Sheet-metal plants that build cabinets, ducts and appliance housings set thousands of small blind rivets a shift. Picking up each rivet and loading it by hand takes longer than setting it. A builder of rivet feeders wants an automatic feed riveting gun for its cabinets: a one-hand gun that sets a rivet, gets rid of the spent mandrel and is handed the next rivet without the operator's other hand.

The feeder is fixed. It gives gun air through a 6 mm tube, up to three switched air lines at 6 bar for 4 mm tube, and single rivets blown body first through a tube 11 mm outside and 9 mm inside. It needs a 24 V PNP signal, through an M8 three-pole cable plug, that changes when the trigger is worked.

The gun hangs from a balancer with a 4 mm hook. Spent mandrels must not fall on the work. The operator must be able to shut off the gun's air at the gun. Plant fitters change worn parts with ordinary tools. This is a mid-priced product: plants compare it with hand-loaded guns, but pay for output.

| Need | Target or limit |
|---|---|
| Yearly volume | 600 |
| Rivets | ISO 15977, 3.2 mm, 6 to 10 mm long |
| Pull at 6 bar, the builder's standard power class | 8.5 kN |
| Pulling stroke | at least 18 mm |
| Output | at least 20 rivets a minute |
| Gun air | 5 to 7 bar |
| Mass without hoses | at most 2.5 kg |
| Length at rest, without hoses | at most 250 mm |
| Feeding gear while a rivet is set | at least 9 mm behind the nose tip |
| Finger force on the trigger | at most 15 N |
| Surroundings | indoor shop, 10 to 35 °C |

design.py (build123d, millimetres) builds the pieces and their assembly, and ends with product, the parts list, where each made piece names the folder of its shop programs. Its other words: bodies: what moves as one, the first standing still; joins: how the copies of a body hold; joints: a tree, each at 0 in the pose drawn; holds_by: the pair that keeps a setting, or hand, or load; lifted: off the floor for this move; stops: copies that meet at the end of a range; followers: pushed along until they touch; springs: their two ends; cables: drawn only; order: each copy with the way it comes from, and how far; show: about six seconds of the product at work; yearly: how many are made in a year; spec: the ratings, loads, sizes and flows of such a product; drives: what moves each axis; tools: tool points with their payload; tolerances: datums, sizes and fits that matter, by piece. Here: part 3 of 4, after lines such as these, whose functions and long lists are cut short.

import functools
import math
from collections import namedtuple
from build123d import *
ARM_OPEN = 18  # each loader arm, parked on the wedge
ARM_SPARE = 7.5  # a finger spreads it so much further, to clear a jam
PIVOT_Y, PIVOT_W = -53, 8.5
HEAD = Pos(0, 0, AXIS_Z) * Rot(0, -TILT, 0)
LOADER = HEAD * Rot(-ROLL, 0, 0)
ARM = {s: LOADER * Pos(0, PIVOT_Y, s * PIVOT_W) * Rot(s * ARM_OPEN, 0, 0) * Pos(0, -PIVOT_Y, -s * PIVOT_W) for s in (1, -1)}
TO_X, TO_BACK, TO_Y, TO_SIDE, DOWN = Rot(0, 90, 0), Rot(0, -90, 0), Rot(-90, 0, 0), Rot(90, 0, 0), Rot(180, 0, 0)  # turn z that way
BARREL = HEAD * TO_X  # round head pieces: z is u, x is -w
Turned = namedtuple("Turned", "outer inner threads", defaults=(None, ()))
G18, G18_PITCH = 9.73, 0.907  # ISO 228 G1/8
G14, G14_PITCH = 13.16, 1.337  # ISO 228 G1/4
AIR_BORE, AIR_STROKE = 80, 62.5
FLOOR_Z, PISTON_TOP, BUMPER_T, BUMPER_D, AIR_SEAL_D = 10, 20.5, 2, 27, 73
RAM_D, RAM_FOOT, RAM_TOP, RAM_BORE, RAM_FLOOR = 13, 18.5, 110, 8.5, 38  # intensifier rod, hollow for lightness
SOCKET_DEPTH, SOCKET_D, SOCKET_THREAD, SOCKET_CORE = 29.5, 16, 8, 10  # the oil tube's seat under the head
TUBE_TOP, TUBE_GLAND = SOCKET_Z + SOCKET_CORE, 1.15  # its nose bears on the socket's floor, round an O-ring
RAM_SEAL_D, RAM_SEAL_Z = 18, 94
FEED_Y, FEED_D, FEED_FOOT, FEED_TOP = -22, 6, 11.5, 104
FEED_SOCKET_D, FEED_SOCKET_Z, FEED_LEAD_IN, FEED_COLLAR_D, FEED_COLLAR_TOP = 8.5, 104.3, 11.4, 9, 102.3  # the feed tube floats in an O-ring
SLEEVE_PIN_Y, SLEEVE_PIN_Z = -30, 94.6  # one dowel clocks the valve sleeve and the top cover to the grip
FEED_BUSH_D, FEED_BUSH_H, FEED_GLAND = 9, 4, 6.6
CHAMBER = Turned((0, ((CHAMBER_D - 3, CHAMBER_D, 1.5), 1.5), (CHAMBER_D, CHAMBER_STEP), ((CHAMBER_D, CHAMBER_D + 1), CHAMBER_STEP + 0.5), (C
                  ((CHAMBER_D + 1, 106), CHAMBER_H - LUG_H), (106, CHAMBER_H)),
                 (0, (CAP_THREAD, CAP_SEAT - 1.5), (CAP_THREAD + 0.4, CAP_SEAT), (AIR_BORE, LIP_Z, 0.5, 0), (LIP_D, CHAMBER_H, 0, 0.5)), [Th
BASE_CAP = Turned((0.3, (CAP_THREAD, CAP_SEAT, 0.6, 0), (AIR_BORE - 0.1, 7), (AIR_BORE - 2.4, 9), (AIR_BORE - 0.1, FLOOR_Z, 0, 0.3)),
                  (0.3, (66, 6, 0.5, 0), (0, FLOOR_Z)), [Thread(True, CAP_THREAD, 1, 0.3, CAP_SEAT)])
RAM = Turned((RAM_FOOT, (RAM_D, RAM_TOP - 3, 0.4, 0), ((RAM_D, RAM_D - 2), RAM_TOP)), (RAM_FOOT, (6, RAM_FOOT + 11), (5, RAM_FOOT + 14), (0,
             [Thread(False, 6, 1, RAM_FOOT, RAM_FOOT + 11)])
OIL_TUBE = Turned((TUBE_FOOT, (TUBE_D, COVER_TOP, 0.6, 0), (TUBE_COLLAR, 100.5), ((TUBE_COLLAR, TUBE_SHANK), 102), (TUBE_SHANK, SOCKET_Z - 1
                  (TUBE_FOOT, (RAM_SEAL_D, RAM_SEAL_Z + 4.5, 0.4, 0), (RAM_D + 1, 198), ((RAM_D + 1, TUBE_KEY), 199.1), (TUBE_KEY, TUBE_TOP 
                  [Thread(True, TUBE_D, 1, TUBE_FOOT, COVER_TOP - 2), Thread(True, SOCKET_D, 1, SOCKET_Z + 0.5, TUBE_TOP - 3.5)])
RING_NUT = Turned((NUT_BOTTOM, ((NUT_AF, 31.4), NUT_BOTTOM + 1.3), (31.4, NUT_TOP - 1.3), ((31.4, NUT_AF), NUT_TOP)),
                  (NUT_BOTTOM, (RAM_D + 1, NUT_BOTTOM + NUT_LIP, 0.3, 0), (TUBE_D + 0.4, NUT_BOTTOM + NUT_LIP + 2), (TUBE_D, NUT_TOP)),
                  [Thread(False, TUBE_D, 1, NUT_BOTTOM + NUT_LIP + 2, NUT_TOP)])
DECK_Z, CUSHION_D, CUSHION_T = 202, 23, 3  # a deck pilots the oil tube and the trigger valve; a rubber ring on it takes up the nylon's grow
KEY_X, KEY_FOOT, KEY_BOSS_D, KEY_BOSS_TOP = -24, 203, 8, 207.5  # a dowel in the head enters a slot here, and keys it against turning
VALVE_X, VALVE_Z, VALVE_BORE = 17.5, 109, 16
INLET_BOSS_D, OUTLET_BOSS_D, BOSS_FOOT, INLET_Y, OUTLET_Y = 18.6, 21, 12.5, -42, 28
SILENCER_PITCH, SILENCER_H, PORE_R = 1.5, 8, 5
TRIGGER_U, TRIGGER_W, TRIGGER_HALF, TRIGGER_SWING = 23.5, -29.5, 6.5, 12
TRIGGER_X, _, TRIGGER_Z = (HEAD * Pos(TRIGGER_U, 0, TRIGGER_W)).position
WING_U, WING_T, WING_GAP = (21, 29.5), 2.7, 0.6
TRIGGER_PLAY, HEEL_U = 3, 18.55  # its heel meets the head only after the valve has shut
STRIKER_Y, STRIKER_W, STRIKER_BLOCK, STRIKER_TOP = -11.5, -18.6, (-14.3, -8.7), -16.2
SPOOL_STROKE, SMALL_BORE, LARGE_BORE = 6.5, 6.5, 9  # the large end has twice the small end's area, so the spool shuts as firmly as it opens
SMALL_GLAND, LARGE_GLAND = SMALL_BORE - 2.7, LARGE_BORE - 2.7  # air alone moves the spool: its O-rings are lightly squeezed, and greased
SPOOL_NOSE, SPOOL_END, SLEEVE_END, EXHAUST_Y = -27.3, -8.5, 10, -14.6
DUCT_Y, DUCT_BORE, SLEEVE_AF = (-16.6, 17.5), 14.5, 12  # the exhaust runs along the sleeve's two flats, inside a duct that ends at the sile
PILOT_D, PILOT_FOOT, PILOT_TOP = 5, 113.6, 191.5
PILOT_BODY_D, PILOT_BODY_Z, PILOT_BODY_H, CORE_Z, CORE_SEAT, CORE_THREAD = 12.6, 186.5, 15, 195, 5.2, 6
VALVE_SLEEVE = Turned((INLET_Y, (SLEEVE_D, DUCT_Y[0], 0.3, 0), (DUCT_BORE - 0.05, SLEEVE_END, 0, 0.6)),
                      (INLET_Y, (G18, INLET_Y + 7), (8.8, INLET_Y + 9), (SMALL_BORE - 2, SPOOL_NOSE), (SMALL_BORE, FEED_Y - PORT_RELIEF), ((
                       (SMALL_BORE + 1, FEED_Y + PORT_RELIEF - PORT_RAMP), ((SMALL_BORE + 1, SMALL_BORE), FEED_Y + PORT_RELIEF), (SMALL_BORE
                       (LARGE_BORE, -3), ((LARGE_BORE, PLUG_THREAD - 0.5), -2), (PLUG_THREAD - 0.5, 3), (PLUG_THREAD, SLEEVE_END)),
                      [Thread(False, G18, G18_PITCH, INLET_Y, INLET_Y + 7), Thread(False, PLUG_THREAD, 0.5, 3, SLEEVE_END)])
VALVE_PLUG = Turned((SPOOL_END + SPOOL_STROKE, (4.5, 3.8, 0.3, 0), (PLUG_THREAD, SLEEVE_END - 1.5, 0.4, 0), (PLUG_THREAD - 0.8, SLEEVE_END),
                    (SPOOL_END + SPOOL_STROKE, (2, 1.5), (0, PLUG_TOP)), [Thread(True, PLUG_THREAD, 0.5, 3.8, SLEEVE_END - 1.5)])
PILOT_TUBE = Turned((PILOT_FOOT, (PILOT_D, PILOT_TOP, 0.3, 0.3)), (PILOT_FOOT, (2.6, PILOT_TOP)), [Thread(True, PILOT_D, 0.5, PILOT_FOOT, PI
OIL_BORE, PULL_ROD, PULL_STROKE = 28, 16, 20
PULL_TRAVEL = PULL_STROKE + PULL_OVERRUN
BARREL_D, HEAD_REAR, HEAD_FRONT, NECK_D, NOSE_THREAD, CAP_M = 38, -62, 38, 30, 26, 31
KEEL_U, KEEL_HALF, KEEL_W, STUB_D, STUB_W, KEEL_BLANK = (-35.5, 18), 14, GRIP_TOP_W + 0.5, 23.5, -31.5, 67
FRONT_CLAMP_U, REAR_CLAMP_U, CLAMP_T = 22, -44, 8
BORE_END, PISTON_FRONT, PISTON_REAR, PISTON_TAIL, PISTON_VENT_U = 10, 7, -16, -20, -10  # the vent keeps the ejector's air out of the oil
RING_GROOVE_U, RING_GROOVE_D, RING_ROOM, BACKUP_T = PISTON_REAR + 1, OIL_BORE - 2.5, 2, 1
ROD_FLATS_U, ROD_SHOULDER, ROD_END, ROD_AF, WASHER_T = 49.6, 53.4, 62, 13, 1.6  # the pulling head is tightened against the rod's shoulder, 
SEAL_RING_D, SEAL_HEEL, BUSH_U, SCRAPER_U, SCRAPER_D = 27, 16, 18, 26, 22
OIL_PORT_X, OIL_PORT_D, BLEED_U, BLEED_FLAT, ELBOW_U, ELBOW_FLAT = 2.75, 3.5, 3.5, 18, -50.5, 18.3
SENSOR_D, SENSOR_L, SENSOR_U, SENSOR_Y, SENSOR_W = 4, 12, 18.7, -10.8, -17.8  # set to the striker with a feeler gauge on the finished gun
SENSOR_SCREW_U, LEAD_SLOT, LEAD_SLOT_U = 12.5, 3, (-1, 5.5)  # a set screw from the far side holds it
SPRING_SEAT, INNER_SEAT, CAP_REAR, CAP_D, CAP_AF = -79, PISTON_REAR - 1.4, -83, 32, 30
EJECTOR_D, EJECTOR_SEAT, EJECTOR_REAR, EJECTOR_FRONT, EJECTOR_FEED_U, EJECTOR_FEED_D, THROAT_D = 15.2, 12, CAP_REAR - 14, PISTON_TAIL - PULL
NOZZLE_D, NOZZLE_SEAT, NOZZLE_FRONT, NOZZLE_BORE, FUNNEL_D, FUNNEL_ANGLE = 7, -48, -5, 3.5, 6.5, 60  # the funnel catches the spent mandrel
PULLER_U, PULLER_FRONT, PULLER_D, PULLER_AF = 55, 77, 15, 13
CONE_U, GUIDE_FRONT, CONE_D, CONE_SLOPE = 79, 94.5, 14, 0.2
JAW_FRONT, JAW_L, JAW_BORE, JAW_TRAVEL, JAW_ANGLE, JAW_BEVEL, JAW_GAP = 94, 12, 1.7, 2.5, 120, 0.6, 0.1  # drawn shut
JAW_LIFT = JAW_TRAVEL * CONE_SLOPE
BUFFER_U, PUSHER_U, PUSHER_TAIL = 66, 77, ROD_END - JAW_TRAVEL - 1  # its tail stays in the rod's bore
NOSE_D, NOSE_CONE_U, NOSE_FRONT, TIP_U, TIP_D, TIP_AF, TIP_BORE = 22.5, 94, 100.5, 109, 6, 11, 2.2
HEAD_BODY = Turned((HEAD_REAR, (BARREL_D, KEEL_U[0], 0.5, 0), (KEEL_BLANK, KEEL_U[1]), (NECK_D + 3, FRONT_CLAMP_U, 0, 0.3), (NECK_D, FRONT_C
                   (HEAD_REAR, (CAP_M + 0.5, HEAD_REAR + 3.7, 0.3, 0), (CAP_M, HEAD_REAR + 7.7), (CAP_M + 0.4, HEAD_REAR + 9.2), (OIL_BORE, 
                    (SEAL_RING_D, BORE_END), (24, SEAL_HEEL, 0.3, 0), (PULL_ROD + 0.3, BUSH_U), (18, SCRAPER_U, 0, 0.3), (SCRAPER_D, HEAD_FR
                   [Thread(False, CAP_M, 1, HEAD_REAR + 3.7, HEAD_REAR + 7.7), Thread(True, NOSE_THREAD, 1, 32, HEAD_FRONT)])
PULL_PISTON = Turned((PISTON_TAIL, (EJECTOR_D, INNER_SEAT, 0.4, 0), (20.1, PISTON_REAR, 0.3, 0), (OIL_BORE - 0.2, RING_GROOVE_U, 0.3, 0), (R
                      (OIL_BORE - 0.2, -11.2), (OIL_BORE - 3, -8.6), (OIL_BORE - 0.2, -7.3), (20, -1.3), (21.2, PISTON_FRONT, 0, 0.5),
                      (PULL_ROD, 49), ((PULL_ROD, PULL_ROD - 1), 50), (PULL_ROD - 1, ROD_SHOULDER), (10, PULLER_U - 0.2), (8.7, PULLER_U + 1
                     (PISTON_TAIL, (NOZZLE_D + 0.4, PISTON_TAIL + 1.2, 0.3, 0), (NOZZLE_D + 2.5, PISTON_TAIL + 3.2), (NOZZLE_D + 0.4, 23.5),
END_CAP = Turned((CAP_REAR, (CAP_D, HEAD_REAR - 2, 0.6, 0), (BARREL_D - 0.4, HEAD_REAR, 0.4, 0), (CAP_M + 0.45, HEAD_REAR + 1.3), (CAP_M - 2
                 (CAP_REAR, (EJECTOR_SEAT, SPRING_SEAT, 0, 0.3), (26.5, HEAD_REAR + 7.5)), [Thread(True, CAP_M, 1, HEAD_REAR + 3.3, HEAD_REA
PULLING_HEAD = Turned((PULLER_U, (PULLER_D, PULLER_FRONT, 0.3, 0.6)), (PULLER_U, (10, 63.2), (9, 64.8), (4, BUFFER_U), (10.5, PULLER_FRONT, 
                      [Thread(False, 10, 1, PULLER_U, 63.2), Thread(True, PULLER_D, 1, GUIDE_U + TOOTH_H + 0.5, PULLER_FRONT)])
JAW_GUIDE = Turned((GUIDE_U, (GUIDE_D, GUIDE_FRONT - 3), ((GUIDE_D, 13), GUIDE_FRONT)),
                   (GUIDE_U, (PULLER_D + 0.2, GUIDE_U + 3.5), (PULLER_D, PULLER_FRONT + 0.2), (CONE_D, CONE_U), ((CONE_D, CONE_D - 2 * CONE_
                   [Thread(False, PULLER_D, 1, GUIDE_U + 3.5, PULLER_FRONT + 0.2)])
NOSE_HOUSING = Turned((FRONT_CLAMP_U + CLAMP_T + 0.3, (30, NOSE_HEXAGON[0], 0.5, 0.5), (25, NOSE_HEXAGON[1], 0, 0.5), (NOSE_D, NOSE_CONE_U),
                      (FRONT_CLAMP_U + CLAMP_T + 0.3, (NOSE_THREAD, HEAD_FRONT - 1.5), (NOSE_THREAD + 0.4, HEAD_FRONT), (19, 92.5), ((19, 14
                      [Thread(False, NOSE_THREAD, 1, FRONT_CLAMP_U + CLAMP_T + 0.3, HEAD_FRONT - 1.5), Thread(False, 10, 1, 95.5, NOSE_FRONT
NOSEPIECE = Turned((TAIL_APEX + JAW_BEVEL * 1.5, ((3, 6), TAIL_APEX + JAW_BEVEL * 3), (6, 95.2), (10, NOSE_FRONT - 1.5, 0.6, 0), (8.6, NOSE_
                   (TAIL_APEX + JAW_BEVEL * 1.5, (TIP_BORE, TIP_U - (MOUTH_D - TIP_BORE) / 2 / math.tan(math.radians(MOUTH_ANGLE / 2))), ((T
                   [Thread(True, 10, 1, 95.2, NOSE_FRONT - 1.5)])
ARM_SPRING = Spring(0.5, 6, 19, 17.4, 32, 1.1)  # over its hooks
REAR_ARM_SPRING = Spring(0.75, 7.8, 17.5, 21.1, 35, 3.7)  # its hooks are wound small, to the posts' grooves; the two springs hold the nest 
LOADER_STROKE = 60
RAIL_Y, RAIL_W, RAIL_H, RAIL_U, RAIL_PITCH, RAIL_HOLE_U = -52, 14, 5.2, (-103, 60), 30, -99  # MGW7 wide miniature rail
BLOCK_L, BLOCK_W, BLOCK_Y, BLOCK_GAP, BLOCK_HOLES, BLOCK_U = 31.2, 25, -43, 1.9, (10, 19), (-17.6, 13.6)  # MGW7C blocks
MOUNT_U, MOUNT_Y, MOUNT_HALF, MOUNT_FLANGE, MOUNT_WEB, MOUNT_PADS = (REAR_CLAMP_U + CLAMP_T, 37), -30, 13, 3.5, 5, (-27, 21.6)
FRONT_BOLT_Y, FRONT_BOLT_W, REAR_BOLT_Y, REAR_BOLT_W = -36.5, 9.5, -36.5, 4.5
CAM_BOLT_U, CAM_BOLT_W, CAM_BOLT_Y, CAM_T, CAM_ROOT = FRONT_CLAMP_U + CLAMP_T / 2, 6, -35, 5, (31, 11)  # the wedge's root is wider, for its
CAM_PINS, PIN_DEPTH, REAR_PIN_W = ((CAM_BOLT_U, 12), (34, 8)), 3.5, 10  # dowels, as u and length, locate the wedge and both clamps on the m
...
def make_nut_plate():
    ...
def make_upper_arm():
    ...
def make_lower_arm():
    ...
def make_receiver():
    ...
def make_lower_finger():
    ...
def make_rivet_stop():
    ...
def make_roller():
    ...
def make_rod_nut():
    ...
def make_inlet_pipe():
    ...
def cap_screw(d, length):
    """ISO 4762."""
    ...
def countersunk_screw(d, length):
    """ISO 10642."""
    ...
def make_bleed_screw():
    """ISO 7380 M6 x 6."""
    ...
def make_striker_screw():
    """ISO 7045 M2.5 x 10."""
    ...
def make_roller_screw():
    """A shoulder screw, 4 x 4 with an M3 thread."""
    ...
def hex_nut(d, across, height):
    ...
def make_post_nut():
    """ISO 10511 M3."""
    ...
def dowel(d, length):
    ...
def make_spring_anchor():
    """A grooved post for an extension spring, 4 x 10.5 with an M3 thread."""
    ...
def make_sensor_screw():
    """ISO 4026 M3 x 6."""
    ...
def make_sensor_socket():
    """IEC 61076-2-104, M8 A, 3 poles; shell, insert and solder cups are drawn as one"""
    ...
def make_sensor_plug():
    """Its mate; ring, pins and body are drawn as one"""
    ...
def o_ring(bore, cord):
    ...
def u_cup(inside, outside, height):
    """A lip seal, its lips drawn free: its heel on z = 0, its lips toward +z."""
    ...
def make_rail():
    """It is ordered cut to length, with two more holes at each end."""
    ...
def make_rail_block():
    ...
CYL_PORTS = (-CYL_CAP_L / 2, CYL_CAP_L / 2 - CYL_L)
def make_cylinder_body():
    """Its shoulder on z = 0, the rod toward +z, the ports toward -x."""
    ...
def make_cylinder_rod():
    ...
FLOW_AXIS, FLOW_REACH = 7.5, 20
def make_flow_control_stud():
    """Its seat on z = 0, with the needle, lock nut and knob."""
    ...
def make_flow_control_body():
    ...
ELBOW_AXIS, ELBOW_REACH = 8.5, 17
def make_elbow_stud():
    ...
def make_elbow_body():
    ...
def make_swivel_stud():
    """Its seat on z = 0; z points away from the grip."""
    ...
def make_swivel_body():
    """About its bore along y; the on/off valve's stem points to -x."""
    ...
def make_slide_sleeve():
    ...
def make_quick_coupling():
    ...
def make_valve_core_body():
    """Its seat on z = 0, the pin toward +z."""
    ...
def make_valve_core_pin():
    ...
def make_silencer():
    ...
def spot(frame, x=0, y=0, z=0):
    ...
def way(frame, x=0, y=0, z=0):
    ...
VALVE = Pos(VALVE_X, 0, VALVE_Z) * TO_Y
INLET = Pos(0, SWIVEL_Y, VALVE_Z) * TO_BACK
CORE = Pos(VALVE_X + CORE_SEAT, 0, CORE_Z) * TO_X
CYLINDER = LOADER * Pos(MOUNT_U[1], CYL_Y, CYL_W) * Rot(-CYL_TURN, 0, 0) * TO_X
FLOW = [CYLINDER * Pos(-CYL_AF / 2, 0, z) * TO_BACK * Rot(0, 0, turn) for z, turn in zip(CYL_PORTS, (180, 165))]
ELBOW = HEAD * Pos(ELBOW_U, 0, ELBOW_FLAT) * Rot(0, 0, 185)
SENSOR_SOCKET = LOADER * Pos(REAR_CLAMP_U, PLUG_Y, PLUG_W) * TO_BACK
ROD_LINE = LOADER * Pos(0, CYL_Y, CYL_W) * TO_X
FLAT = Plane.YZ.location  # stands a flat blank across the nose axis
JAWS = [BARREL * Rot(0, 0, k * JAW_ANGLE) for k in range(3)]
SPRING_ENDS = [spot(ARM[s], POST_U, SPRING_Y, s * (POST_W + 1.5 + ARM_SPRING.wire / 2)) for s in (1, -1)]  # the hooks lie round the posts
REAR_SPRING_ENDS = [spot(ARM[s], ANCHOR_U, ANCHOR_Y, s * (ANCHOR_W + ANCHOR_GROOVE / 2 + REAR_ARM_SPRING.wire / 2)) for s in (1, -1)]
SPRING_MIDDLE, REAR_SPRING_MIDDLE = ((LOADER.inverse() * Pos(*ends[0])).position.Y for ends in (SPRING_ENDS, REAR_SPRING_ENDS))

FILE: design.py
if __name__ == "__main__":
    flange_screw, m3x6, m3x14, m4x16, m4x10, cover_screw = countersunk_screw(5, 16), cap_screw(3, 6), cap_screw(3, 14), cap_screw(4, 16), cap_screw(4, 10), cap_screw(2.5, 8)
    jaw, roller, roller_screw, block, pin, post, post_nut, flow_stud = make_jaw(), make_roller(), make_roller_screw(), make_rail_block(), dowel(3, 12), cap_screw(3, 20), make_post_nut(), make_flow_control_stud()
    short_pin, anchor = dowel(3, 10), make_spring_anchor()
    assembly = Compound(children=[
        Location() * make_air_chamber(),  # Air chamber-1
        Location() * make_base_cap(),  # Base cap-1
        Pos(0, 0, 8) * o_ring(77, 1.5),  # Base cap O-ring-1
        Location() * make_top_cover(),  # Top cover-1
        Location() * make_air_piston(),  # Air piston-1
        Pos(0, 0, 15.3) * DOWN * u_cup(AIR_SEAL_D, AIR_BORE, 3.5),  # Air piston seal-1
        Pos(0, 0, 16.6) * sleeve(AIR_BORE - 3, AIR_BORE - 0.06, 2.5),  # Air piston guide ring-1
        Pos(VALVE_X, FEED_Y, FEED_FOOT + FEED_BUSH_H + 1.3) * o_ring(6, 1.8),  # Feed tube O-ring-1
        Pos(VALVE_X, FEED_Y, FEED_FOOT) * sleeve(FEED_D + 0.1, FEED_BUSH_D + 0.03, FEED_BUSH_H),  # Feed tube bush-1
        Pos(0, 0, PISTON_TOP) * make_piston_bumper(),  # Piston bumper-1
        Location() * make_intensifier_rod(),  # Intensifier rod-1
        Pos(0, 0, RAM_FOOT - 0.6) * o_ring(7, 1.5),  # Piston screw O-ring-1
        Pos(0, 0, FEED_FOOT + 0.08) * DOWN * countersunk_screw(6, 16),  # Piston screw-1
        Location() * make_oil_tube(),  # Oil tube-1
        Pos(0, 0, TUBE_TOP - TUBE_GLAND / 2) * o_ring(9, 1.5),  # Oil tube O-ring-1
        Pos(0, 0, RAM_SEAL_Z) * u_cup(RAM_D, RAM_SEAL_D, 4),  # Intensifier seal-1
        Location() * make_rod_guide(),  # Rod guide-1
        Location() * make_ring_nut(),  # Ring nut-1
        Pos(VALVE_X, FEED_Y, 0) * make_feed_tube(),  # Feed tube-1
        Pos(VALVE_X, FEED_Y, 0) * make_feed_collar(),  # Feed collar-1
        Pos(VALVE_X, FEED_Y, FEED_COLLAR_TOP + 0.75) * o_ring(6, 1.5),  # Feed socket O-ring-1
        Location() * make_grip(),  # Grip-1
        *[Pos(x, y, BOLT_Z) * flange_screw for x, y in BOLTS],  # Flange screw
        Pos(0, 0, DECK_Z) * make_head_cushion(),  # Head cushion-1
        Pos(KEY_X, 0, KEY_FOOT) * short_pin,  # Head dowel-1
        HEAD * make_trigger(),  # Trigger-1
        Pos(TRIGGER_X, -10, TRIGGER_Z) * TO_Y * dowel(2, 20),  # Trigger pin-1
        HEAD * Pos(WING_U[1], STRIKER_Y, STRIKER_W) * TO_X * make_striker_screw(),  # Striker screw-1
        HEAD * Pos(WING_U[0], STRIKER_Y, STRIKER_W) * TO_BACK * Rot(0, 0, 30) * hex_nut(2.5, 5, 1.25),  # Striker nut-1
        HEAD * Pos(SENSOR_U - SENSOR_L, SENSOR_Y, SENSOR_W) * TO_X * dowel(SENSOR_D, SENSOR_L),  # Trigger sensor-1

        HEAD * Pos(SENSOR_SCREW_U, SENSOR_Y + SENSOR_D / 2 + 6, SENSOR_W) * TO_Y * make_sensor_screw(),  # Sensor screw-1
        SENSOR_SOCKET * make_sensor_socket(),  # Sensor socket-1
        SENSOR_SOCKET * Pos(0, 0, -3.5) * make_sensor_plug(),  # Sensor plug-1
        VALVE * make_valve_sleeve(),  # Valve sleeve-1
        Pos(VALVE_X, SLEEVE_PIN_Y, SLEEVE_PIN_Z) * short_pin,  # Sleeve dowel-1
        VALVE * make_exhaust_duct(),  # Exhaust duct-1
        VALVE * make_spool(),  # Spool-1
        VALVE * Pos(0, 0, -25.3) * o_ring(SMALL_GLAND, 1.5),  # Small spool O-ring-1
        VALVE * Pos(0, 0, -10.5) * o_ring(LARGE_GLAND, 1.5),  # Large spool O-ring-1
        VALVE * make_valve_plug(),  # Valve plug-1
        Pos(VALVE_X, OUTLET_Y, VALVE_Z) * TO_Y * make_silencer(),  # Silencer-1
        Pos(VALVE_X, 0, 0) * make_pilot_tube(),  # Pilot tube-1
        Pos(VALVE_X, 0, 0) * make_trigger_valve_body(),  # Trigger valve body-1
        CORE * make_valve_core_body(),  # Trigger valve-1
        CORE * make_valve_core_pin(),  # Trigger valve pin-1
        Pos(VALVE_X, INLET_Y, VALVE_Z) * TO_SIDE * make_swivel_stud(),  # Swivel stud-1
        Pos(VALVE_X, SWIVEL_Y, VALVE_Z) * make_swivel_body(),  # Swivel body-1
        INLET * make_slide_sleeve(),  # On-off sleeve-1
        INLET * make_quick_coupling(),  # Quick coupling-1
        BARREL * make_head(),  # Head-1
        BARREL * Pos(0, 0, SEAL_HEEL) * DOWN * u_cup(PULL_ROD, 24, 5),  # Rod seal-1
        BARREL * make_seal_ring(),  # Seal ring-1
        BARREL * Pos(0, 0, BUSH_U) * sleeve(PULL_ROD + 0.06, 18.03, SCRAPER_U - BUSH_U),  # Rod bush-1
        BARREL * Pos(0, 0, SCRAPER_U) * u_cup(PULL_ROD, SCRAPER_D, 3),  # Scraper-1
        BARREL * make_pull_piston(),  # Pull piston-1
        BARREL * Pos(0, 0, -7.3) * u_cup(20, OIL_BORE, 5),  # Piston seal-1
        BARREL * Pos(0, 0, -11.15) * sleeve(OIL_BORE - 3, OIL_BORE - 0.06, 2.5),  # Pull piston guide ring-1
        BARREL * Pos(0, 0, RING_GROOVE_U + BACKUP_T + RING_ROOM / 2) * o_ring(RING_GROOVE_D, 1.5),  # Pull piston O-ring-1
        BARREL * Pos(0, 0, RING_GROOVE_U) * sleeve(RING_GROOVE_D, OIL_BORE - 0.02, BACKUP_T),  # Pull piston back-up ring-1
        BARREL * Pos(0, 0, SPRING_SEAT) * make_return_spring(),  # Return spring-1
        BARREL * Pos(0, 0, SPRING_SEAT) * make_inner_return_spring(),  # Inner return spring-1
        BARREL * make_end_cap(),  # End cap-1
        BARREL * Pos(0, 0, HEAD_REAR + 2.3) * o_ring(29, 1.5),  # End cap O-ring-1
        BARREL * make_ejector_body(),  # Ejector body-1
        BARREL * make_ejector_nozzle(),  # Ejector nozzle-1
        BARREL * Pos(0, 0, PISTON_TAIL + 2.2) * o_ring(NOZZLE_D, 1.5),  # Nozzle O-ring-1
        ELBOW * make_elbow_stud(),  # Ejector elbow stud-1
        ELBOW * make_elbow_body(),  # Ejector elbow body-1
        HEAD * Pos(BLEED_U, 0, BLEED_FLAT) * sleeve(6.7, 11, 1),  # Bleed seal-1
        HEAD * Pos(BLEED_U, 0, BLEED_FLAT + 1) * make_bleed_screw(),  # Bleed screw-1
        BARREL * Pos(0, 0, ROD_SHOULDER) * sleeve(10.5, 18, WASHER_T),  # Puller washer-1
        BARREL * make_pulling_head(),  # Pulling head-1
        BARREL * Pos(0, 0, PULLER_U) * make_lock_spring(),  # Lock spring-1
        BARREL * make_guide_lock(),  # Guide lock-1
        BARREL * Pos(0, 0, BUFFER_U) * sleeve(4.3, 10, 1),  # Buffer washer-1
        BARREL * Pos(0, 0, BUFFER_U + 1) * make_pusher_spring(),  # Pusher spring-1
        BARREL * make_jaw_pusher(),  # Jaw pusher-1
        *[place * Pos(JAW_LIFT, 0, -JAW_TRAVEL) * jaw for place in JAWS],  # Jaw
        BARREL * make_jaw_guide(),  # Jaw guide-1
        BARREL * make_nose_housing(),  # Nose housing-1
        BARREL * make_nosepiece(),  # Nosepiece-1
        LOADER * make_front_clamp(),  # Front clamp-1
        LOADER * Pos(CAM_BOLT_U, FRONT_PINCH_Y, FRONT_PINCH_HALF) * cap_screw(3, 10),  # Front pinch screw-1
        HEAD * make_rear_clamp(),  # Rear clamp-1
        HEAD * Pos(REAR_CLAMP_U + CLAMP_T / 2, COMB_HALF, REAR_PINCH_W) * TO_Y * cap_screw(3, 16),  # Rear pinch screw-1
        LOADER * make_mount(),  # Mount-1
        LOADER * make_wedge_cam(),  # Wedge cam-1
        LOADER * Pos(CAM_PINS[0][0], MOUNT_Y - PIN_DEPTH, 0) * TO_Y * dowel(3, CAM_PINS[0][1]),  # Front clamp dowel-1
        LOADER * Pos(CAM_PINS[1][0], MOUNT_Y - PIN_DEPTH, 0) * TO_Y * dowel(3, CAM_PINS[1][1]),  # Wedge dowel-1
        *[LOADER * Pos(MOUNT_U[0] - 5, REAR_BOLT_Y, s * REAR_PIN_W) * TO_X * short_pin for s in (1, -1)],  # Rear clamp dowel
        *[LOADER * Pos(CAM_BOLT_U, CAM_BOLT_Y, s * CAM_BOLT_W) * TO_SIDE * m4x16 for s in (1, -1)],  # Mount screw
        *[LOADER * Pos(REAR_CLAMP_U - BRACKET_T, REAR_BOLT_Y, s * REAR_BOLT_W) * TO_BACK * m4x16 for s in (1, -1)],  # Mount screw
        *[LOADER * Pos(u, 0, 0) * block for u in BLOCK_U],  # Rail block
        *[LOADER * Pos(u, BLOCK_Y + MOUNT_FLANGE, w) * TO_Y * m3x6 for u, w in BLOCK_BOLTS],  # Block screw
        LOADER * make_rail(),  # Rail-1
        LOADER * Pos(MOUNT_U[1], 0, 0) * FLAT * make_front_bracket(),  # Front bracket-1
        *[LOADER * Pos(MOUNT_U[1] + BRACKET_T, FRONT_BOLT_Y, s * FRONT_BOLT_W) * TO_X * m3x6 for s in (1, -1)],  # Bracket screw
        LOADER * Pos(REAR_CLAMP_U - BRACKET_T, 0, 0) * FLAT * make_rear_bracket(),  # Rear bracket-1
        CYLINDER * make_cylinder_body(),  # Loader cylinder-1
        CYLINDER * make_cylinder_rod(),  # Loader cylinder rod-1
        ROD_LINE * Pos(0, 0, MOUNT_U[1] + BRACKET_T) * sleeve(10.5, 18, 1.6),  # Cylinder washer-1
        ROD_LINE * Pos(0, 0, MOUNT_U[1] + BRACKET_T + 1.6) * Rot(0, 0, 20) * hex_nut(CYL_NOSE, 16, 5),  # Cylinder nut-1
        FLOW[0] * flow_stud,  # Front flow control stud-1
        FLOW[0] * make_flow_control_body(),  # Front flow control body-1
        FLOW[1] * flow_stud,  # Rear flow control stud-1
        FLOW[1] * make_flow_control_body(),  # Rear flow control body-1
        ROD_LINE * Pos(0, 0, CARRIAGE_U - 4) * hex_nut(CYL_ROD, 7, 3.2),  # Rod locknut-1
        ROD_LINE * Pos(0, 0, CARRIAGE_U - 0.8) * sleeve(4.3, 9, 0.8),  # Rod washer-1
        ROD_LINE * Rot(0, 0, 60) * make_rod_nut(),  # Rod nut-1
        LOADER * make_carriage(),  # Carriage-1
        LOADER * Pos(0, RAIL_Y + RAIL_H + NUT_PLATE_T, 0) * TO_SIDE * make_nut_plate(),  # Nut plate-1
        *[LOADER * Pos(u, RAIL_Y - TONGUE_T, 0) * TO_SIDE * m3x14 for u in TONGUE_BOLTS],  # Rail screw
        *[LOADER * Pos(CARRIAGE_U + 0.5, PIVOT_Y, s * PIVOT_W) * TO_X * pin for s in (1, -1)],  # Arm pin
        LOADER * make_carriage_plate(),  # Carriage plate-1
        LOADER * Pos(FRONT_PLATE_U + PLATE_T, 0, 0) * FLAT * make_carriage_cover(),  # Carriage cover-1
        *[LOADER * Pos(FRONT_PLATE_U + PLATE_T + COVER_SHEET, y, 0) * TO_X * cover_screw for y in CARRIAGE_BOLTS],  # Cover screw
        ARM[1] * make_upper_arm(),  # Upper arm-1
        ARM[-1] * make_lower_arm(),  # Lower arm-1
        *[ARM[s] * Pos(ROLLER_U, TAIL_Y, s * ROLLER_W) * TO_SIDE * roller for s in (1, -1)],  # Roller
        *[ARM[s] * Pos(ROLLER_U, TAIL_Y, s * ROLLER_W) * TO_SIDE * roller_screw for s in (1, -1)],  # Roller screw
        *[ARM[s] * Pos(JAW_BOLT_U, ARM_Y[0], s * JAW_BOLT_W) * TO_SIDE * m4x10 for s in (1, -1)],  # Arm screw
        *[ARM[s] * Pos(POST_U, POST_HEAD_Y, s * POST_W) * TO_SIDE * post for s in (1, -1)],  # Spring post
        *[ARM[s] * Pos(POST_U, POST_NUT_Y, s * POST_W) * TO_SIDE * post_nut for s in (1, -1)],  # Post nut
        LOADER * Pos(POST_U, SPRING_MIDDLE, -ARM_SPRING.fitted / 2) * make_arm_spring(),  # Arm spring-1
        *[ARM[s] * Pos(ANCHOR_U, TAIL_Y, s * ANCHOR_W) * TO_SIDE * anchor for s in (1, -1)],  # Spring anchor
        LOADER * Pos(ANCHOR_U, REAR_SPRING_MIDDLE, -REAR_ARM_SPRING.fitted / 2) * make_rear_arm_spring(),  # Rear arm spring-1
        ARM[1] * make_receiver(),  # Receiver-1
        PIPE * make_inlet_pipe(),  # Inlet pipe-1
        ARM[-1] * make_lower_finger(),  # Lower finger-1
        ARM[-1] * Pos(MAGNET_U, 0, MAGNET_DEPTH - FINGER_T) * DOWN * turned(Turned((0, (MAGNET_D, 3, 0.2, 0.2)))),  # Magnet-1
        ARM[-1] * make_rivet_stop(),  # Rivet stop-1
        ARM[-1] * Pos(*STOP_BOLT, -FINGER_T - STOP_T) * DOWN * m3x6,  # Stop screw-1
    ])

# ================================================================ product
def thread(male, d, pitch, start, end):
    return {"male": male, "d": d, "pitch": pitch, "from": list(start), "to": list(end)}


def threads(piece, *more):
    return [thread(t.male, t.d, t.pitch, (0, 0, t.start), (0, 0, t.end)) for t in piece.threads] + list(more)


def made(name, material, finish, planned=None):
    entry = {"folder": name.lower().replace(" ", "_"), "material": material, "finish": finish}
    return {name: entry | ({"threads": planned} if planned else {})}


def bought(name, what, material=None, finish=None, grams=None, tapping=None):
    entry = {"bought": what, "material": material, "finish": finish, "grams": grams, "threads": tapping}
    return {name: {key: value for key, value in entry.items() if value}}


def copies(name, first, last=None):
    """Copies first to last, or the first so many."""
    return [f"{name}-{k}" for k in (range(first, last + 1) if last else range(1, first + 1))]


def each(*names):
    return [name if name[0] == "@" or name[-1].isdigit() else name + "-1" for name in names]


def put(names, source=None, travel=None, **words):
    step = {"put": each(*([names] if isinstance(names, str) else names))}
    return step | ({"from": source, "travel": travel} if source else {}) | words


def group(name, *steps):
    return {"group": name, "steps": list(steps)}


def hose(d, finish, start, heading, *points, body="frame"):
    """A hose from its fitting through points toward the feeder."""
    line = [start, *points]
    tangents = [heading] + [[round(v, 3) for v in (Vector(b) - Vector(a)).normalized()] for a, b in zip(line, line[2:] + line[-1:])]
    return {"d": d, "finish": finish, "through": [[body if k == 0 else "frame", list(p), t] for k, (p, t) in enumerate(zip(line, tangents))]}


AL, AL7075, STEEL, FREE_STEEL, STAINLESS, SHEET, BRASS, BRONZE = ("aluminium 6061-T6", "aluminium 7075-T6", "alloy steel 42CrMo4", "free-cutting steel 11SMnPb30",
                                                                   "stainless steel 303", "stainless steel 304", "brass C360", "phosphor bronze")
BLACK_AL, BLACK_STEEL, BRIGHT = "black anodised", "blackened steel", "stainless steel"
NBR, HARD_NBR, PU, TAPE = "rubber NBR", "rubber NBR, 90 Shore A", "polyurethane rubber, 93 shore A", "PTFE"
RAIL_UNIT = "profile rail and carriages miniature 7 wide (MGW7C), 163 long, 1.37 kN"
CYLINDER_UNIT = "round air cylinder 10 x 60, double acting, nose M10 x 1, 47 N at 6 bar"
FLOW_UNIT, ELBOW_UNIT = "pneumatic flow control elbow M5, 4 mm tube, 10 bar", "push-in pneumatic elbow M5, 4 mm tube, 10 bar"
SWIVEL_UNIT = "air swivel G1/8 to G1/4 with sliding on-off valve, 10 bar"
CORE_UNIT = "tyre-type air valve core M6 x 0.75 with its spring, 10 bar"

FORWARD, BACKWARD, ABOVE = way(HEAD, 1), way(HEAD, -1), way(HEAD, 0, 0, 1)
INBOARD, OUTBOARD, LOADER_UP = way(LOADER, 0, 1), way(LOADER, 0, -1), way(LOADER, 0, 0, 1)
X, Y, Z, MINUS_X, MINUS_Y, MINUS_Z = [1, 0, 0], [0, 1, 0], [0, 0, 1], [-1, 0, 0], [0, -1, 0], [0, 0, -1]
CORE_STROKE = round((TRIGGER_Z - CORE_Z) * math.tan(math.radians(TRIGGER_SWING)), 1)
JAW_SLIDE = round(math.hypot(JAW_TRAVEL, JAW_LIFT), 2)
SIDES = ((1, "upper", 1), (-1, "lower", 2))
SLEEVE_MOUTH, SLEEVE_WAY = (-137, -22, 208), [-0.853, 0, -0.522]

pieces = {}

for entry in (
        made("Air chamber", AL, BLACK_AL, threads(CHAMBER)), made("Base cap", AL, BLACK_AL, threads(BASE_CAP)), made("Top cover", AL7075, "aluminium"), made("Air piston", AL, "aluminium"),
        made("Piston bumper", NBR, "black rubber"), made("Intensifier rod", STEEL, "chrome", threads(RAM)), made("Oil tube", STEEL, "steel", threads(OIL_TUBE)), made("Rod guide", BRONZE, "bronze"),
        made("Ring nut", FREE_STEEL, "zinc steel", threads(RING_NUT)), made("Feed tube", STAINLESS, BRIGHT), made("Feed collar", AL, "aluminium"), made("Head cushion", NBR, "black rubber"),
        made("Grip", "PA6-GF30", "#4a3585 plastic"), made("Trigger", "acetal (POM)", "#b81428 plastic"),
        made("Valve sleeve", AL7075, BLACK_AL, threads(VALVE_SLEEVE, thread(False, PILOT_D, 0.5, (0, 0.5 - DUCT_BORE / 2, 0), (0, -LARGE_BORE / 2, 0)))), made("Exhaust duct", AL, "aluminium"),
        made("Spool", BRASS, "brass"), made("Valve plug", BRASS, "brass", threads(VALVE_PLUG)), made("Pilot tube", BRASS, "brass", threads(PILOT_TUBE)), made("Trigger valve body", BRASS, "brass"),
        made("Head", AL7075, BLACK_AL, threads(HEAD_BODY, thread(False, SOCKET_D, 1, spot(SOCKET), spot(SOCKET, 0, 0, SOCKET_THREAD)))),
        made("Seal ring", STEEL, "steel"), made("Pull piston", STEEL, "chrome", threads(PULL_PISTON)), made("Return spring", "spring steel", "zinc steel"), made("Inner return spring", "spring steel", "zinc steel"),
        made("End cap", AL7075, BLACK_AL, threads(END_CAP)), made("Ejector body", AL7075, BLACK_AL), made("Ejector nozzle", STAINLESS, BRIGHT),
        made("Pulling head", STEEL, BLACK_STEEL, threads(PULLING_HEAD)), made("Lock spring", "spring steel", "steel"), made("Guide lock", STEEL, BLACK_STEEL),
        made("Pusher spring", "spring steel", "steel"), made("Jaw pusher", STEEL, BLACK_STEEL), made("Jaw guide", STEEL, BLACK_STEEL, threads(JAW_GUIDE)),
        made("Nose housing", STEEL, BLACK_STEEL, threads(NOSE_HOUSING)), made("Nosepiece", STEEL, BLACK_STEEL, threads(NOSEPIECE)),
        made("Front clamp", AL, BLACK_AL), made("Rear clamp", AL, BLACK_AL), made("Mount", AL, BLACK_AL), made("Wedge cam", STEEL, "steel"), made("Front bracket", SHEET, BRIGHT), made("Rear bracket", SHEET, BRIGHT),
        made("Carriage", STAINLESS, BRIGHT), made("Carriage plate", STAINLESS, BRIGHT), made("Carriage cover", SHEET, BRIGHT), made("Nut plate", SHEET, BRIGHT), made("Rod nut", STAINLESS, BRIGHT, threads(ROD_NUT)),
        *[made(f"{side.title()} arm", STAINLESS, BRIGHT, [thread(False, 3, 0.5, (u, y, s * w), (u, ARM_Y[1], s * w)) for u, y, w in ((POST_U, ARM_Y[0], POST_W), (ROLLER_U, TAIL_Y, ROLLER_W), (ANCHOR_U, TAIL_Y, ANCHOR_W))])
          for s, side, k in SIDES],
        made("Roller", STEEL, "steel"), made("Arm spring", "spring steel", "steel"), made("Rear arm spring", "spring steel", "steel"), made("Receiver", SHEET, BRIGHT),
        made("Inlet pipe", SHEET, BRIGHT), made("Lower finger", STAINLESS, BRIGHT), made("Rivet stop", BRONZE, "bronze"),
        bought("Base cap O-ring", "ORING 77x1.5", NBR), bought("Feed socket O-ring", "ORING 6x1.5", NBR), bought("Feed tube O-ring", "ORING 6x1.8", NBR), bought("Small spool O-ring", "ORING 3.8x1.5", NBR),
        bought("Large spool O-ring", "ORING 6.3x1.5", NBR), bought("Oil tube O-ring", "ORING 9x1.5", NBR), bought("End cap O-ring", "ORING 29x1.5", HARD_NBR), bought("Nozzle O-ring", "ORING 7x1.5", NBR),
        bought("Piston screw O-ring", "ORING 7x1.5", NBR), bought("Pull piston O-ring", "ORING 25.5x1.5", NBR), bought("Pull piston back-up ring", "back-up ring 25.5 x 28 x 1, angle cut, 400 bar", TAPE, "white plastic", 0.2),
        bought("Air piston guide ring", "guide tape 2.5 x 1.5, cut for a bore of 80", TAPE, "brown plastic", 2), bought("Pull piston guide ring", "guide tape 2.5 x 1.5, cut for a bore of 28", TAPE, "brown plastic", 0.7),
        bought("Feed tube bush", "sintered bronze bush 6 x 9 x 4", "sintered bronze", "bronze", 1), bought("Rod bush", "wrapped composite bush 16 x 18 x 8", "mild steel strip with sintered bronze and PTFE lining", "tin-plated steel", 3.2),
        bought("Intensifier seal", "hydraulic rod seal 13 x 18 x 4, polyurethane u-cup, 400 bar", PU, "blue", 0.5), bought("Rod seal", "hydraulic rod seal 16 x 24 x 5, polyurethane u-cup, 400 bar", PU, "blue", 1.2),
        bought("Piston seal", "hydraulic rod seal 20 x 28 x 5, polyurethane u-cup, 400 bar", PU, "blue", 1.5), bought("Scraper", "rod wiper 16 x 22 x 3, polyurethane in a press-in steel case", PU, "blue", 1),
        bought("Air piston seal", "pneumatic piston seal 80 x 73 x 3.5, nitrile lip ring, 12 bar", NBR, "black rubber", 3), bought("Bleed seal", "bonded seal M6, 6.7 x 11 x 1, nitrile, 400 bar", "zinc steel", "zinc steel", 0.3),
        bought("Buffer washer", "urethane washer 4.3 x 10 x 1", PU, "yellow", 0.1), bought("Puller washer", "washer 10.5 x 18 x 1.6 (ISO 7092), 300 HV", "hardened steel", BLACK_STEEL, 2.1),
        bought("Jaw", "blind riveter jaw, sold in sets of three, 12 long, for mandrels of 1.7 to 2.1", "hardened tool steel, 60 HRC", "steel", 1.6),
        bought("Piston screw", "ISO10642 M6x16"), bought("Flange screw", "ISO10642 M5x16", finish="zinc steel"), bought("Bleed screw", "ISO7380 M6x6", finish=BLACK_STEEL), bought("Trigger pin", "ISO2338 2x20"),
        bought("Head dowel", "ISO2338 3x10"), bought("Sleeve dowel", "ISO2338 3x10"), bought("Front clamp dowel", "ISO2338 3x12"), bought("Wedge dowel", "ISO2338 3x8"), bought("Rear clamp dowel", "ISO2338 3x10"),
        bought("Sensor screw", "ISO4026 M3x6", finish=BLACK_STEEL), bought("Striker nut", "ISO4035 M2.5", finish="zinc steel"),
        bought("Striker screw", "ISO7045 M2.5x10", finish="zinc steel"), bought("Front pinch screw", "ISO4762 M3x10", finish=BLACK_STEEL), bought("Rear pinch screw", "ISO4762 M3x16", finish=BLACK_STEEL),
        bought("Mount screw", "ISO4762 M4x16", finish=BRIGHT), bought("Block screw", "ISO4762 M3x6", finish=BLACK_STEEL), bought("Bracket screw", "ISO4762 M3x6", finish=BLACK_STEEL),
        bought("Rail screw", "ISO4762 M3x14", finish=BLACK_STEEL), bought("Cover screw", "ISO4762 M2.5x8", finish=BRIGHT), bought("Arm screw", "ISO4762 M4x10", finish=BLACK_STEEL),
        bought("Spring post", "ISO4762 M3x20", finish=BLACK_STEEL), bought("Post nut", "ISO10511 M3", finish="zinc steel"), bought("Stop screw", "ISO4762 M3x6", finish=BLACK_STEEL), bought("Arm pin", "hardened dowel pin 3 m6 x 12, steel, ISO 8734", "hardened steel, 60 HRC", "ground steel", 0.67),
        bought("Cylinder washer", "washer 10.5 x 18 x 1.6 (ISO 7092)", "stainless steel 304", BRIGHT, 2), bought("Cylinder nut", "ISO4035 M10x1", finish="zinc steel"), bought("Rod locknut", "ISO4032 M4", finish="zinc steel"),
        bought("Rod washer", "ISO7089 M4", finish="zinc steel"), bought("Magnet", "MAGNET 4x3"),
        bought("Roller screw", "shoulder screw 4 x 4, M3, 12.9", "alloy steel 12.9", BLACK_STEEL, 1.4, [thread(True, 3, 0.5, (0, 0, -0.8), (0, 0, -4))]),
        bought("Spring anchor", "grooved post for extension springs, 4 x 10.5, M3", "stainless steel 303", BRIGHT, 1.2, [thread(True, 3, 0.5, (0, 0, 0), (0, 0, -4))]),
        bought("Trigger sensor", "inductive proximity sensor 4 x 12, 1.5 mm range, 24 V PNP, with its lead", "stainless steel 304", BRIGHT, 0.8),
        bought("Sensor socket", "circular connector M8 A, 3 pins, panel, front mount, 60 V, 3 A", "brass, nickel plated", "nickel", 6.2, [thread(True, PLUG_M, 0.75, (0, 0, -12), (0, 0, 0)), thread(False, 8, 1, (0, 0, -4), (0, 0, 3))]),
        bought("Sensor plug", "circular cable plug M8 A, 3 pins, straight, 60 V, 3 A", "PA66 and brass", "black plastic", 5.9, [thread(True, 8, 1, (0, 0, 0), (0, 0, 6.5))]),
        bought("Trigger valve", CORE_UNIT, "brass", "nickel", 1.5, [thread(True, CORE_THREAD, 0.75, (0, 0, 0), (0, 0, -3.5))]), bought("Trigger valve pin", CORE_UNIT, "brass", "nickel", 0.2),
        bought("Silencer", "flush air silencer M16 x 1.5, sintered bronze", "sintered bronze", "bronze", 8, [thread(True, VALVE_BORE, SILENCER_PITCH, (0, 0, 0), (0, 0, -SILENCER_H))]),
        bought("Swivel stud", SWIVEL_UNIT, "steel", BLACK_STEEL, 25, [thread(True, G18, G18_PITCH, (0, 0, 0), (0, 0, -6))]),
        bought("Swivel body", SWIVEL_UNIT, "aluminium", BLACK_AL, 24, [thread(True, G14, G14_PITCH, (PLUG_X - VALVE_X, 0, 0), (PLUG_X - VALVE_X - 9, 0, 0))]), bought("On-off sleeve", SWIVEL_UNIT, "aluminium", "aluminium", 11),
        bought("Quick coupling", "quick air coupling, plug G1/4 and socket for 6 mm tube, 10 bar", "zinc and steel", "zinc steel", 100, [thread(False, G14, G14_PITCH, (0, 0, -PLUG_X), (0, 0, 10 - PLUG_X))]),
        bought("Ejector elbow stud", ELBOW_UNIT, "brass", "nickel", 2.5, [thread(True, 5, 0.8, (0, 0, 0), (0, 0, -4))]), bought("Ejector elbow body", ELBOW_UNIT, "PBT", "black plastic", 2),
        bought("Front flow control stud", FLOW_UNIT + ", white", "brass", "nickel", 6, [thread(True, 5, 0.8, (0, 0, 0), (0, 0, -3.5))]), bought("Front flow control body", FLOW_UNIT + ", white", "PBT", "white plastic", 2),
        bought("Rear flow control stud", FLOW_UNIT, "brass", "nickel", 6, [thread(True, 5, 0.8, (0, 0, 0), (0, 0, -3.5))]), bought("Rear flow control body", FLOW_UNIT, "PBT", "black plastic", 2),
        bought("Rail", RAIL_UNIT, "bearing steel", "ground steel", 83),
        bought("Rail block", RAIL_UNIT, "bearing steel", BLACK_STEEL, 20, [thread(False, 3, 0.5, (u - BLOCK_U[0], BLOCK_Y, w), (u - BLOCK_U[0], BLOCK_Y - 3, w)) for u, w in BLOCK_BOLTS[:4]]),
        bought("Loader cylinder", CYLINDER_UNIT, "stainless steel 304 and aluminium", BRIGHT, 32,
               [thread(True, CYL_NOSE, 1, (0, 0, 0), (0, 0, 11.5))] + [thread(False, 5, 0.8, (-CYL_AF / 2, 0, z), (4 - CYL_AF / 2, 0, z)) for z in CYL_PORTS]),
        bought("Loader cylinder rod", CYLINDER_UNIT, "stainless steel", "chrome", 14, [thread(True, CYL_ROD, 0.7, (0, 0, 15.5), (0, 0, FORK_U + 3.5 - MOUNT_U[1]))])):
    pieces |= entry

ARM_COPIES = {side: [f"{side.title()} arm-1", f"Roller screw-{k}", f"Arm screw-{k}", f"Spring post-{k}", f"Post nut-{k}", f"Spring anchor-{k}"] for s, side, k in SIDES}
SEALED = [("Pilot tube", "Valve sleeve"), ("Valve plug", "Valve sleeve")]
LOCKED = [("Piston screw", "Intensifier rod"), ("Ring nut", "Oil tube"), ("Oil tube", "Head"), ("Sensor socket", "Rear clamp"), ("Stop screw", "Lower finger"), ("Arm screw-1", "Receiver"), ("Arm screw-2", "Lower finger"),
          *[pair for s, side, k in SIDES for pair in ((f"Spring post-{k}", f"{side.title()} arm"), (f"Spring anchor-{k}", f"{side.title()} arm"), (f"Roller screw-{k}", f"{side.title()} arm"),
                                                 (f"Cover screw-{k}", "Carriage"), (f"Rail screw-{k}", "Nut plate"))]]


def arm_group(s, side, k, jaw_name):
    out = way(ARM[s], 0, -1)
    return [group(f"{side} post", put(f"Spring post-{k}"), put(f"Post nut-{k}", way(ARM[s], 0, 1), 18)),
            group(f"{side} arm", put(f"{side.title()} arm"), put(f"Roller-{k}", out, 10), put(f"Roller screw-{k}", out, 15), put(f"Spring anchor-{k}", out, 15),
                  put(jaw_name, way(ARM[s], 0, 1), 12), put(f"Arm screw-{k}", out, 16))]  # the arm screws are tightened last, on a gauge pin that stands in the nosepiece


product = {
    "name": "Automatic feed riveting gun",
    "yearly": 600,
    "pieces": pieces,
    "bodies": {
        "frame": each("Air chamber"),
        "trigger": each("Trigger", "Striker screw", "Striker nut"),
        "trigger valve pin": each("Trigger valve pin"),
        "spool": each("Spool", "Small spool O-ring", "Large spool O-ring"),
        "air piston": each("Air piston", "Air piston seal", "Air piston guide ring", "Feed tube O-ring", "Feed tube bush", "Piston bumper", "Intensifier rod", "Piston screw", "Piston screw O-ring"),
        "pull piston": each("Pull piston", "Piston seal", "Pull piston O-ring", "Pull piston back-up ring", "Pull piston guide ring", "Nozzle O-ring", "Puller washer", "Pulling head", "Lock spring", "Guide lock", "Buffer washer", "Jaw guide"),  # the lock slides back by hand to free the jaw guide
        "jaw pusher": each("Jaw pusher"),
        "inlet": each("Swivel body", "Quick coupling"),
        "on-off sleeve": each("On-off sleeve"),
        **{f"jaw {k}": [f"Jaw-{k}"] for k in (1, 2, 3)},
        "carriage": each("Carriage", "Rail", "Nut plate", "Carriage plate", "Carriage cover", "Loader cylinder rod", "Rod locknut", "Rod washer", "Rod nut") + copies("Rail screw", 2) + copies("Arm pin", 2) + copies("Cover screw", 2),
        "upper arm": ARM_COPIES["upper"] + each("Receiver", "Inlet pipe"),
        "lower arm": ARM_COPIES["lower"] + each("Lower finger", "Magnet", "Rivet stop", "Stop screw"),
        **{f"{side} roller": [f"Roller-{k}"] for s, side, k in SIDES}},
    "joins": [[*each(a, b), how] for how, pairs in (
        ("press", [("Seal ring", "Head"), ("Rod bush", "Head"), ("Scraper", "Head"), ("Feed tube bush", "Air piston"), ("Trigger pin", "Grip"), ("Arm pin-1", "Carriage"), ("Arm pin-2", "Carriage"),
                   ("Ejector body", "End cap"), ("Ejector nozzle", "Ejector body"), ("Head dowel", "Head"), ("Sleeve dowel", "Valve sleeve"),
                   *[(name, "Mount") for name in ("Front clamp dowel", "Wedge dowel", *copies("Rear clamp dowel", 2))]]),
        ("weld", [("Inlet pipe", "Receiver")]), ("solder", [("Pilot tube", "Trigger valve body")]), ("clamp", [("Front clamp", "Head"), ("Rear clamp", "Head")]),
        ("glue", [("Valve sleeve", "Grip"), ("Exhaust duct", "Valve sleeve"), ("Exhaust duct", "Grip"), ("Feed collar", "Feed tube"), ("Piston bumper", "Air piston"), ("Magnet", "Lower finger")]),
        ("press", [(f"{fitting} body", f"{fitting} stud") for fitting in ("Ejector elbow", "Front flow control", "Rear flow control")]),  # each is captive on its stud as sold, and can be turned against its seals
        ("glue", SEALED + LOCKED)) for a, b in pairs],  # thread sealant and thread locker, which a tool undoes
    "joints": [
        # Swivel and on-off sleeve have no brake or catch: their seals' friction holds them, and the hose swings the swivel as the gun is moved
        {"name": "swivel", "type": "hinge", "on": "frame", "moves": "inlet", "at": [VALVE_X, SWIVEL_Y, VALVE_Z], "axis": Y, "lifted": True, "holds_by": each("Swivel body", "Swivel stud")},
        {"name": "on-off", "type": "slide", "on": "inlet", "moves": "on-off sleeve", "at": [SLIDE_X[0], SWIVEL_Y, VALVE_Z], "axis": X, "range": [0, SLIDE_STROKE], "holds_by": each("On-off sleeve", "Swivel body")},
        {"name": "trigger", "type": "hinge", "on": "frame", "moves": "trigger", "at": spot(HEAD, TRIGGER_U, 0, TRIGGER_W), "axis": Y, "range": [-TRIGGER_PLAY, TRIGGER_SWING], "holds_by": "hand"},
        {"name": "trigger valve", "type": "slide", "on": "frame", "moves": "trigger valve pin", "at": spot(CORE), "axis": MINUS_X, "range": [0, CORE_STROKE]},
        {"name": "main valve", "type": "slide", "on": "frame", "moves": "spool", "at": spot(VALVE, 0, 0, SPOOL_END), "axis": Y, "range": [0, SPOOL_STROKE], "holds_by": "load"},
        {"name": "intensifier", "type": "slide", "on": "frame", "moves": "air piston", "at": [0, 0, PISTON_TOP], "axis": Z, "range": [0, AIR_STROKE]},
        {"name": "pull", "type": "slide", "on": "frame", "moves": "pull piston", "at": spot(HEAD), "axis": BACKWARD, "range": [0, PULL_TRAVEL]},
        *[{"name": f"jaw {k + 1}", "type": "slide", "on": "pull piston", "moves": f"jaw {k + 1}", "at": spot(place, CONE_D / 3, 0, CONE_U + 6), "axis": way(place, -JAW_LIFT / JAW_SLIDE, 0, JAW_TRAVEL / JAW_SLIDE), "range": [0, JAW_SLIDE]}
          for k, place in enumerate(JAWS)],
        {"name": "jaw pusher", "type": "slide", "on": "pull piston", "moves": "jaw pusher", "at": spot(HEAD, PUSHER_U), "axis": FORWARD, "range": [0, JAW_TRAVEL - JAW_BEVEL * JAW_LIFT]},
        {"name": "loader", "type": "slide", "on": "frame", "moves": "carriage", "at": spot(LOADER, 0, RAIL_Y + RAIL_H / 2), "axis": FORWARD, "range": [0, LOADER_STROKE]},
        *[{"name": f"{side} arm", "type": "hinge", "on": "carriage", "moves": f"{side} arm", "at": spot(LOADER, FORK_U + LUG_GAP / 2, PIVOT_Y, s * PIVOT_W), "axis": way(LOADER, -s), "range": [-ARM_SPARE, ARM_OPEN]} for s, side, k in SIDES],
        *[{"name": f"{side} roller", "type": "hinge", "on": f"{side} arm", "moves": f"{side} roller", "at": spot(ARM[s], ROLLER_U, TAIL_Y - ROLLER_T / 2, s * ROLLER_W), "axis": way(ARM[s], 0, 1)} for s, side, k in SIDES]],
    "stops": [{"joint": joint, "at": at, "between": each(a, b)} for joint, at, a, b in (
        ("trigger", -TRIGGER_PLAY, "Trigger", "Head"), ("trigger", TRIGGER_SWING, "Trigger", "Trigger valve"), ("main valve", 0, "Spool", "Valve sleeve"), ("main valve", SPOOL_STROKE, "Spool", "Valve plug"),
        ("intensifier", 0, "Air piston", "Base cap"), ("intensifier", AIR_STROKE, "Piston bumper", "Ring nut"), ("pull", 0, "Pull piston", "Seal ring"), ("pull", PULL_TRAVEL, "Pull piston", "Ejector body"),
        ("loader", 0, "Loader cylinder rod", "Loader cylinder"), ("loader", LOADER_STROKE, "Loader cylinder rod", "Loader cylinder"),
        *[(f"{side} arm", end, f"{side.title()} arm", "Carriage") for s, side, k in SIDES for end in (-ARM_SPARE, ARM_OPEN)])],
    # The trigger valve's own spring returns its pin and the trigger. Parked, the jaws rest on the nosepiece; in a pull they shut on the mandrel, which is not drawn
    "followers": [{"joint": "trigger valve", "between": each("Trigger valve pin", "Trigger"), "toward": -1},
                  *[{"joint": f"jaw {k}", "between": each(f"Jaw-{k}", "Nosepiece"), "toward": 1} for k in (1, 2, 3)],
                  {"joint": "jaw pusher", "between": each("Jaw pusher", "Jaw-1"), "toward": 1},
                  *[{"joint": f"{side} arm", "between": each(f"Roller-{k}", "Wedge cam"), "toward": 1} for s, side, k in SIDES]],
    "springs": [{"copy": "Return spring-1", "from": ["frame", spot(HEAD, SPRING_SEAT)], "to": ["pull piston", spot(HEAD, PISTON_REAR)]},
                {"copy": "Inner return spring-1", "from": ["frame", spot(HEAD, SPRING_SEAT)], "to": ["pull piston", spot(HEAD, INNER_SEAT)]},
                {"copy": "Pusher spring-1", "from": ["pull piston", spot(HEAD, BUFFER_U + 1)], "to": ["jaw pusher", spot(HEAD, PUSHER_U)]},
                {"copy": "Arm spring-1", "from": ["upper arm", SPRING_ENDS[0]], "to": ["lower arm", SPRING_ENDS[1]]},
                {"copy": "Rear arm spring-1", "from": ["upper arm", REAR_SPRING_ENDS[0]], "to": ["lower arm", REAR_SPRING_ENDS[1]]}],
    # Rated at 6 bar, peak at 7; the loader's figures are those of its return stroke.
    # The pull is what is left after the seals and the two return springs; the feeder shuts off the ejector's air while the trigger is pulled.
    "drives": [{"joint": "intensifier", "by": each("Air chamber", "Air piston"), "rated": 2950, "peak": 3450, "speed": 210},
               {"joint": "pull", "by": each("Head", "Pull piston"), "rated": 8500, "peak": 10000, "speed": 67},
               {"joint": "loader", "by": each("Loader cylinder", "Loader cylinder rod"), "rated": 40, "peak": 46, "speed": 300}],
    "tools": [{"on": "Nosepiece-1", "at": spot(HEAD, TIP_U), "payload_kg": 0.002}],
    # Supplies. The feeder cabinet, with its PLC, valves and stop key, stands apart and is left out.
    #   Gun air, 5 to 7 bar, 2.2 l a rivet: clear 6 mm tube, coupling, on-off sleeve, swivel, main valve, feed tube, air piston.
    #   Loader air, 6 bar, from the feeder's 5/2 valve: the black 4 mm tube drives it out, the clear one back.
    #   Ejector air, 6 bar: grey 4 mm tube to the elbow on the head; spent mandrels leave by the 10 mm hose.
    #   Rivets: clear 11 mm tube from the feeder's escapement to the receiver.
    #   24 V, 10 mA from the PLC: the trigger sensor's three-core lead (plus, minus, signal), through the M8 plug and socket. The stop key cuts the valves and vents the air.
    # All run some 3 m to the feeder and are cut short here; the last is no cable but the fabric sleeve round five of them
    "cables": [
        hose(11, "clear", spot(PIPE, 0, 0, PIPE_END - TUBE_GRIP), way(PIPE, 0, 0, 1), spot(PIPE, 0, 0, PIPE_END + 8), (-52, 2, 319), (-98, 2, 326), (-152, 2, 324), (-224, 2, 304), (-300, -8, 240), body="upper arm"),
        hose(6, "clear", spot(INLET, 0, 0, -COUPLER_END), MINUS_X, (-172, -62, 96), (-217, -62, 80), (-268, -62, 62), body="inlet"),
        hose(4, "black plastic", spot(FLOW[1], FLOW_REACH, 0, FLOW_AXIS), way(FLOW[1], 1), (-104, -29, 244), (-138, -24, 215)),
        hose(4, "clear", spot(FLOW[0], FLOW_REACH, 0, FLOW_AXIS), way(FLOW[0], 1), (-29, -26, 273), (-62, -22, 262), (-99, -22, 241), (-137, -22, 214)),
        hose(4, "grey plastic", spot(ELBOW, ELBOW_REACH, 0, ELBOW_AXIS), way(ELBOW, 1), (-88, -7, 245), (-112, -12, 228), (-137, -17, 212)),
        hose(10, "grey plastic", spot(HEAD, CAP_REAR - 2), BACKWARD, spot(HEAD, EJECTOR_REAR - 4), (-118, -7, 213), (-140, -19, 203)),
        {"d": 2, "finish": "black rubber", "through": [["frame", spot(HEAD, SENSOR_U - SENSOR_L, SENSOR_Y, SENSOR_W), BACKWARD], ["frame", spot(HEAD, -3, -KEEL_HALF - 2.5, SENSOR_W), way(HEAD, -0.8, -0.6)],
                                                       ["frame", spot(SENSOR_SOCKET, 0, 0, -15), BACKWARD]]},
        hose(3.5, "black rubber", spot(SENSOR_SOCKET, 0, 0, 39.5), BACKWARD, (-112, -27, 216), (-137, -28, 206)),
        hose(24, "black fabric", SLEEVE_MOUTH, SLEEVE_WAY, (-209, -22, 164), (-292, -22, 111))],
    "order": [
        group("spool", put("Spool"), put("Small spool O-ring", MINUS_Y, 8), put("Large spool O-ring", Y, 8)),
        group("main valve", put("Valve sleeve"), put("@spool", Y, 45), put("Valve plug", Y, 18), put("Exhaust duct", Y, 32)),
        group("pilot", put("Trigger valve body"), put("Pilot tube", MINUS_Z, 10)),
        group("trigger", put("Trigger"), put("Striker screw", FORWARD, 14), put("Striker nut", BACKWARD, 6)),
        put("Grip"), put("@main valve", MINUS_Y, 65), put("Sleeve dowel", MINUS_Z, 14), put("Silencer", Y, 12), put("@pilot", Z, 110), put(["Trigger valve", "Trigger valve pin"], X, 35),
        put("@trigger", path=[[4, 0, 4], [20, 0, 20]]), put("Trigger pin", MINUS_Y, 30),
        group("pull piston", put("Pull piston"), put("Piston seal", FORWARD, 75), put("Pull piston O-ring", BACKWARD, 10), put("Pull piston back-up ring", in_place="opened"),
              put("Nozzle O-ring", BACKWARD, 6), put("Pull piston guide ring", in_place="wound")),
        group("end cap", put("End cap"), put("End cap O-ring", FORWARD, 10), put("Ejector body", FORWARD, 46), put("Ejector nozzle", FORWARD, 16)),
        group("oil tube", put("Oil tube"), put("Oil tube O-ring", Z, 6), put("Intensifier seal", MINUS_Z, 20), put("Rod guide", MINUS_Z, 16)),
        group("head", put("Head"), put("Rod seal", BACKWARD, 85), put("Seal ring", BACKWARD, 80), put("Rod bush", FORWARD, 25), put("Scraper", FORWARD, 16), put("@pull piston", BACKWARD, 130),
              put("Inner return spring", BACKWARD, 52), put("Return spring", BACKWARD, 62), put("@end cap", BACKWARD, 72), put("Bleed seal", ABOVE, 6), put("Bleed screw", ABOVE, 10),
              put("Head dowel", MINUS_Z, 10), put("Trigger sensor", FORWARD, 16)),
        group("feed tube", put("Feed tube"), put("Feed collar", Z, 8), put("Feed socket O-ring", Z, 5)),
        put("@feed tube", MINUS_Z, 22), put("Air chamber", MINUS_Z, 88), put(copies("Flange screw", 4), Z, 20),
        put("Head cushion", Z, 20), put("@head", Z, 20), put("@oil tube", MINUS_Z, 220), put("Top cover", MINUS_Z, 102), put("Ring nut", MINUS_Z, 98), put("Sensor screw", Y, 28),
        group("air piston", put("Air piston"), put("Air piston seal", MINUS_Z, 8), put("Air piston guide ring", in_place="wound"), put("Feed tube O-ring", MINUS_Z, 10), put("Feed tube bush", MINUS_Z, 8),
              put("Piston screw O-ring", Z, 6), put("Intensifier rod", Z, 6), put("Piston screw", MINUS_Z, 20), put("Piston bumper", Z, 95)),
        put("@air piston", MINUS_Z, 114),
        # The oil, VG 32, is no piece: it is filled and bled at the bleed screw once the base cap is in
        group("base cap", put("Base cap"), put("Base cap O-ring", Z, 6)), put("@base cap", MINUS_Z, 14),
        group("pulling head", put("Pulling head"), put("Guide lock", BACKWARD, 16), put("Lock spring", BACKWARD, 12)),
        put("Puller washer", FORWARD, 12), put("@pulling head", FORWARD, 12), put("Buffer washer", FORWARD, 14), put("Pusher spring", FORWARD, 14), put("Jaw pusher", FORWARD, 22),
        group("jaws", put("Jaw guide"), put(copies("Jaw", 3), BACKWARD, 30)), put("@jaws", FORWARD, 20),
        group("mount", put("Mount"), put(["Front clamp dowel", "Wedge dowel"], INBOARD, 6), put(copies("Rear clamp dowel", 2), BACKWARD, 8), put("Wedge cam", INBOARD, 10), put("Front clamp", INBOARD, 10),
              put(copies("Mount screw", 2), OUTBOARD, 26), put(["Rail", "Rail block-2"], OUTBOARD, 12), put("Rail block-1", BACKWARD, 105), put(copies("Block screw", 8), INBOARD, 18)),
        put("@mount", FORWARD, 80), put("Rear clamp", BACKWARD, 75), put("Rear bracket", BACKWARD, 65), put(copies("Mount screw", 3, 4), BACKWARD, 20), put("Front pinch screw", LOADER_UP, 14), put("Rear pinch screw", Y, 20),
        put("Sensor socket", BACKWARD, 18), put("Sensor plug", BACKWARD, 10), put("Front bracket", FORWARD, 55), put(copies("Bracket screw", 2), FORWARD, 10),
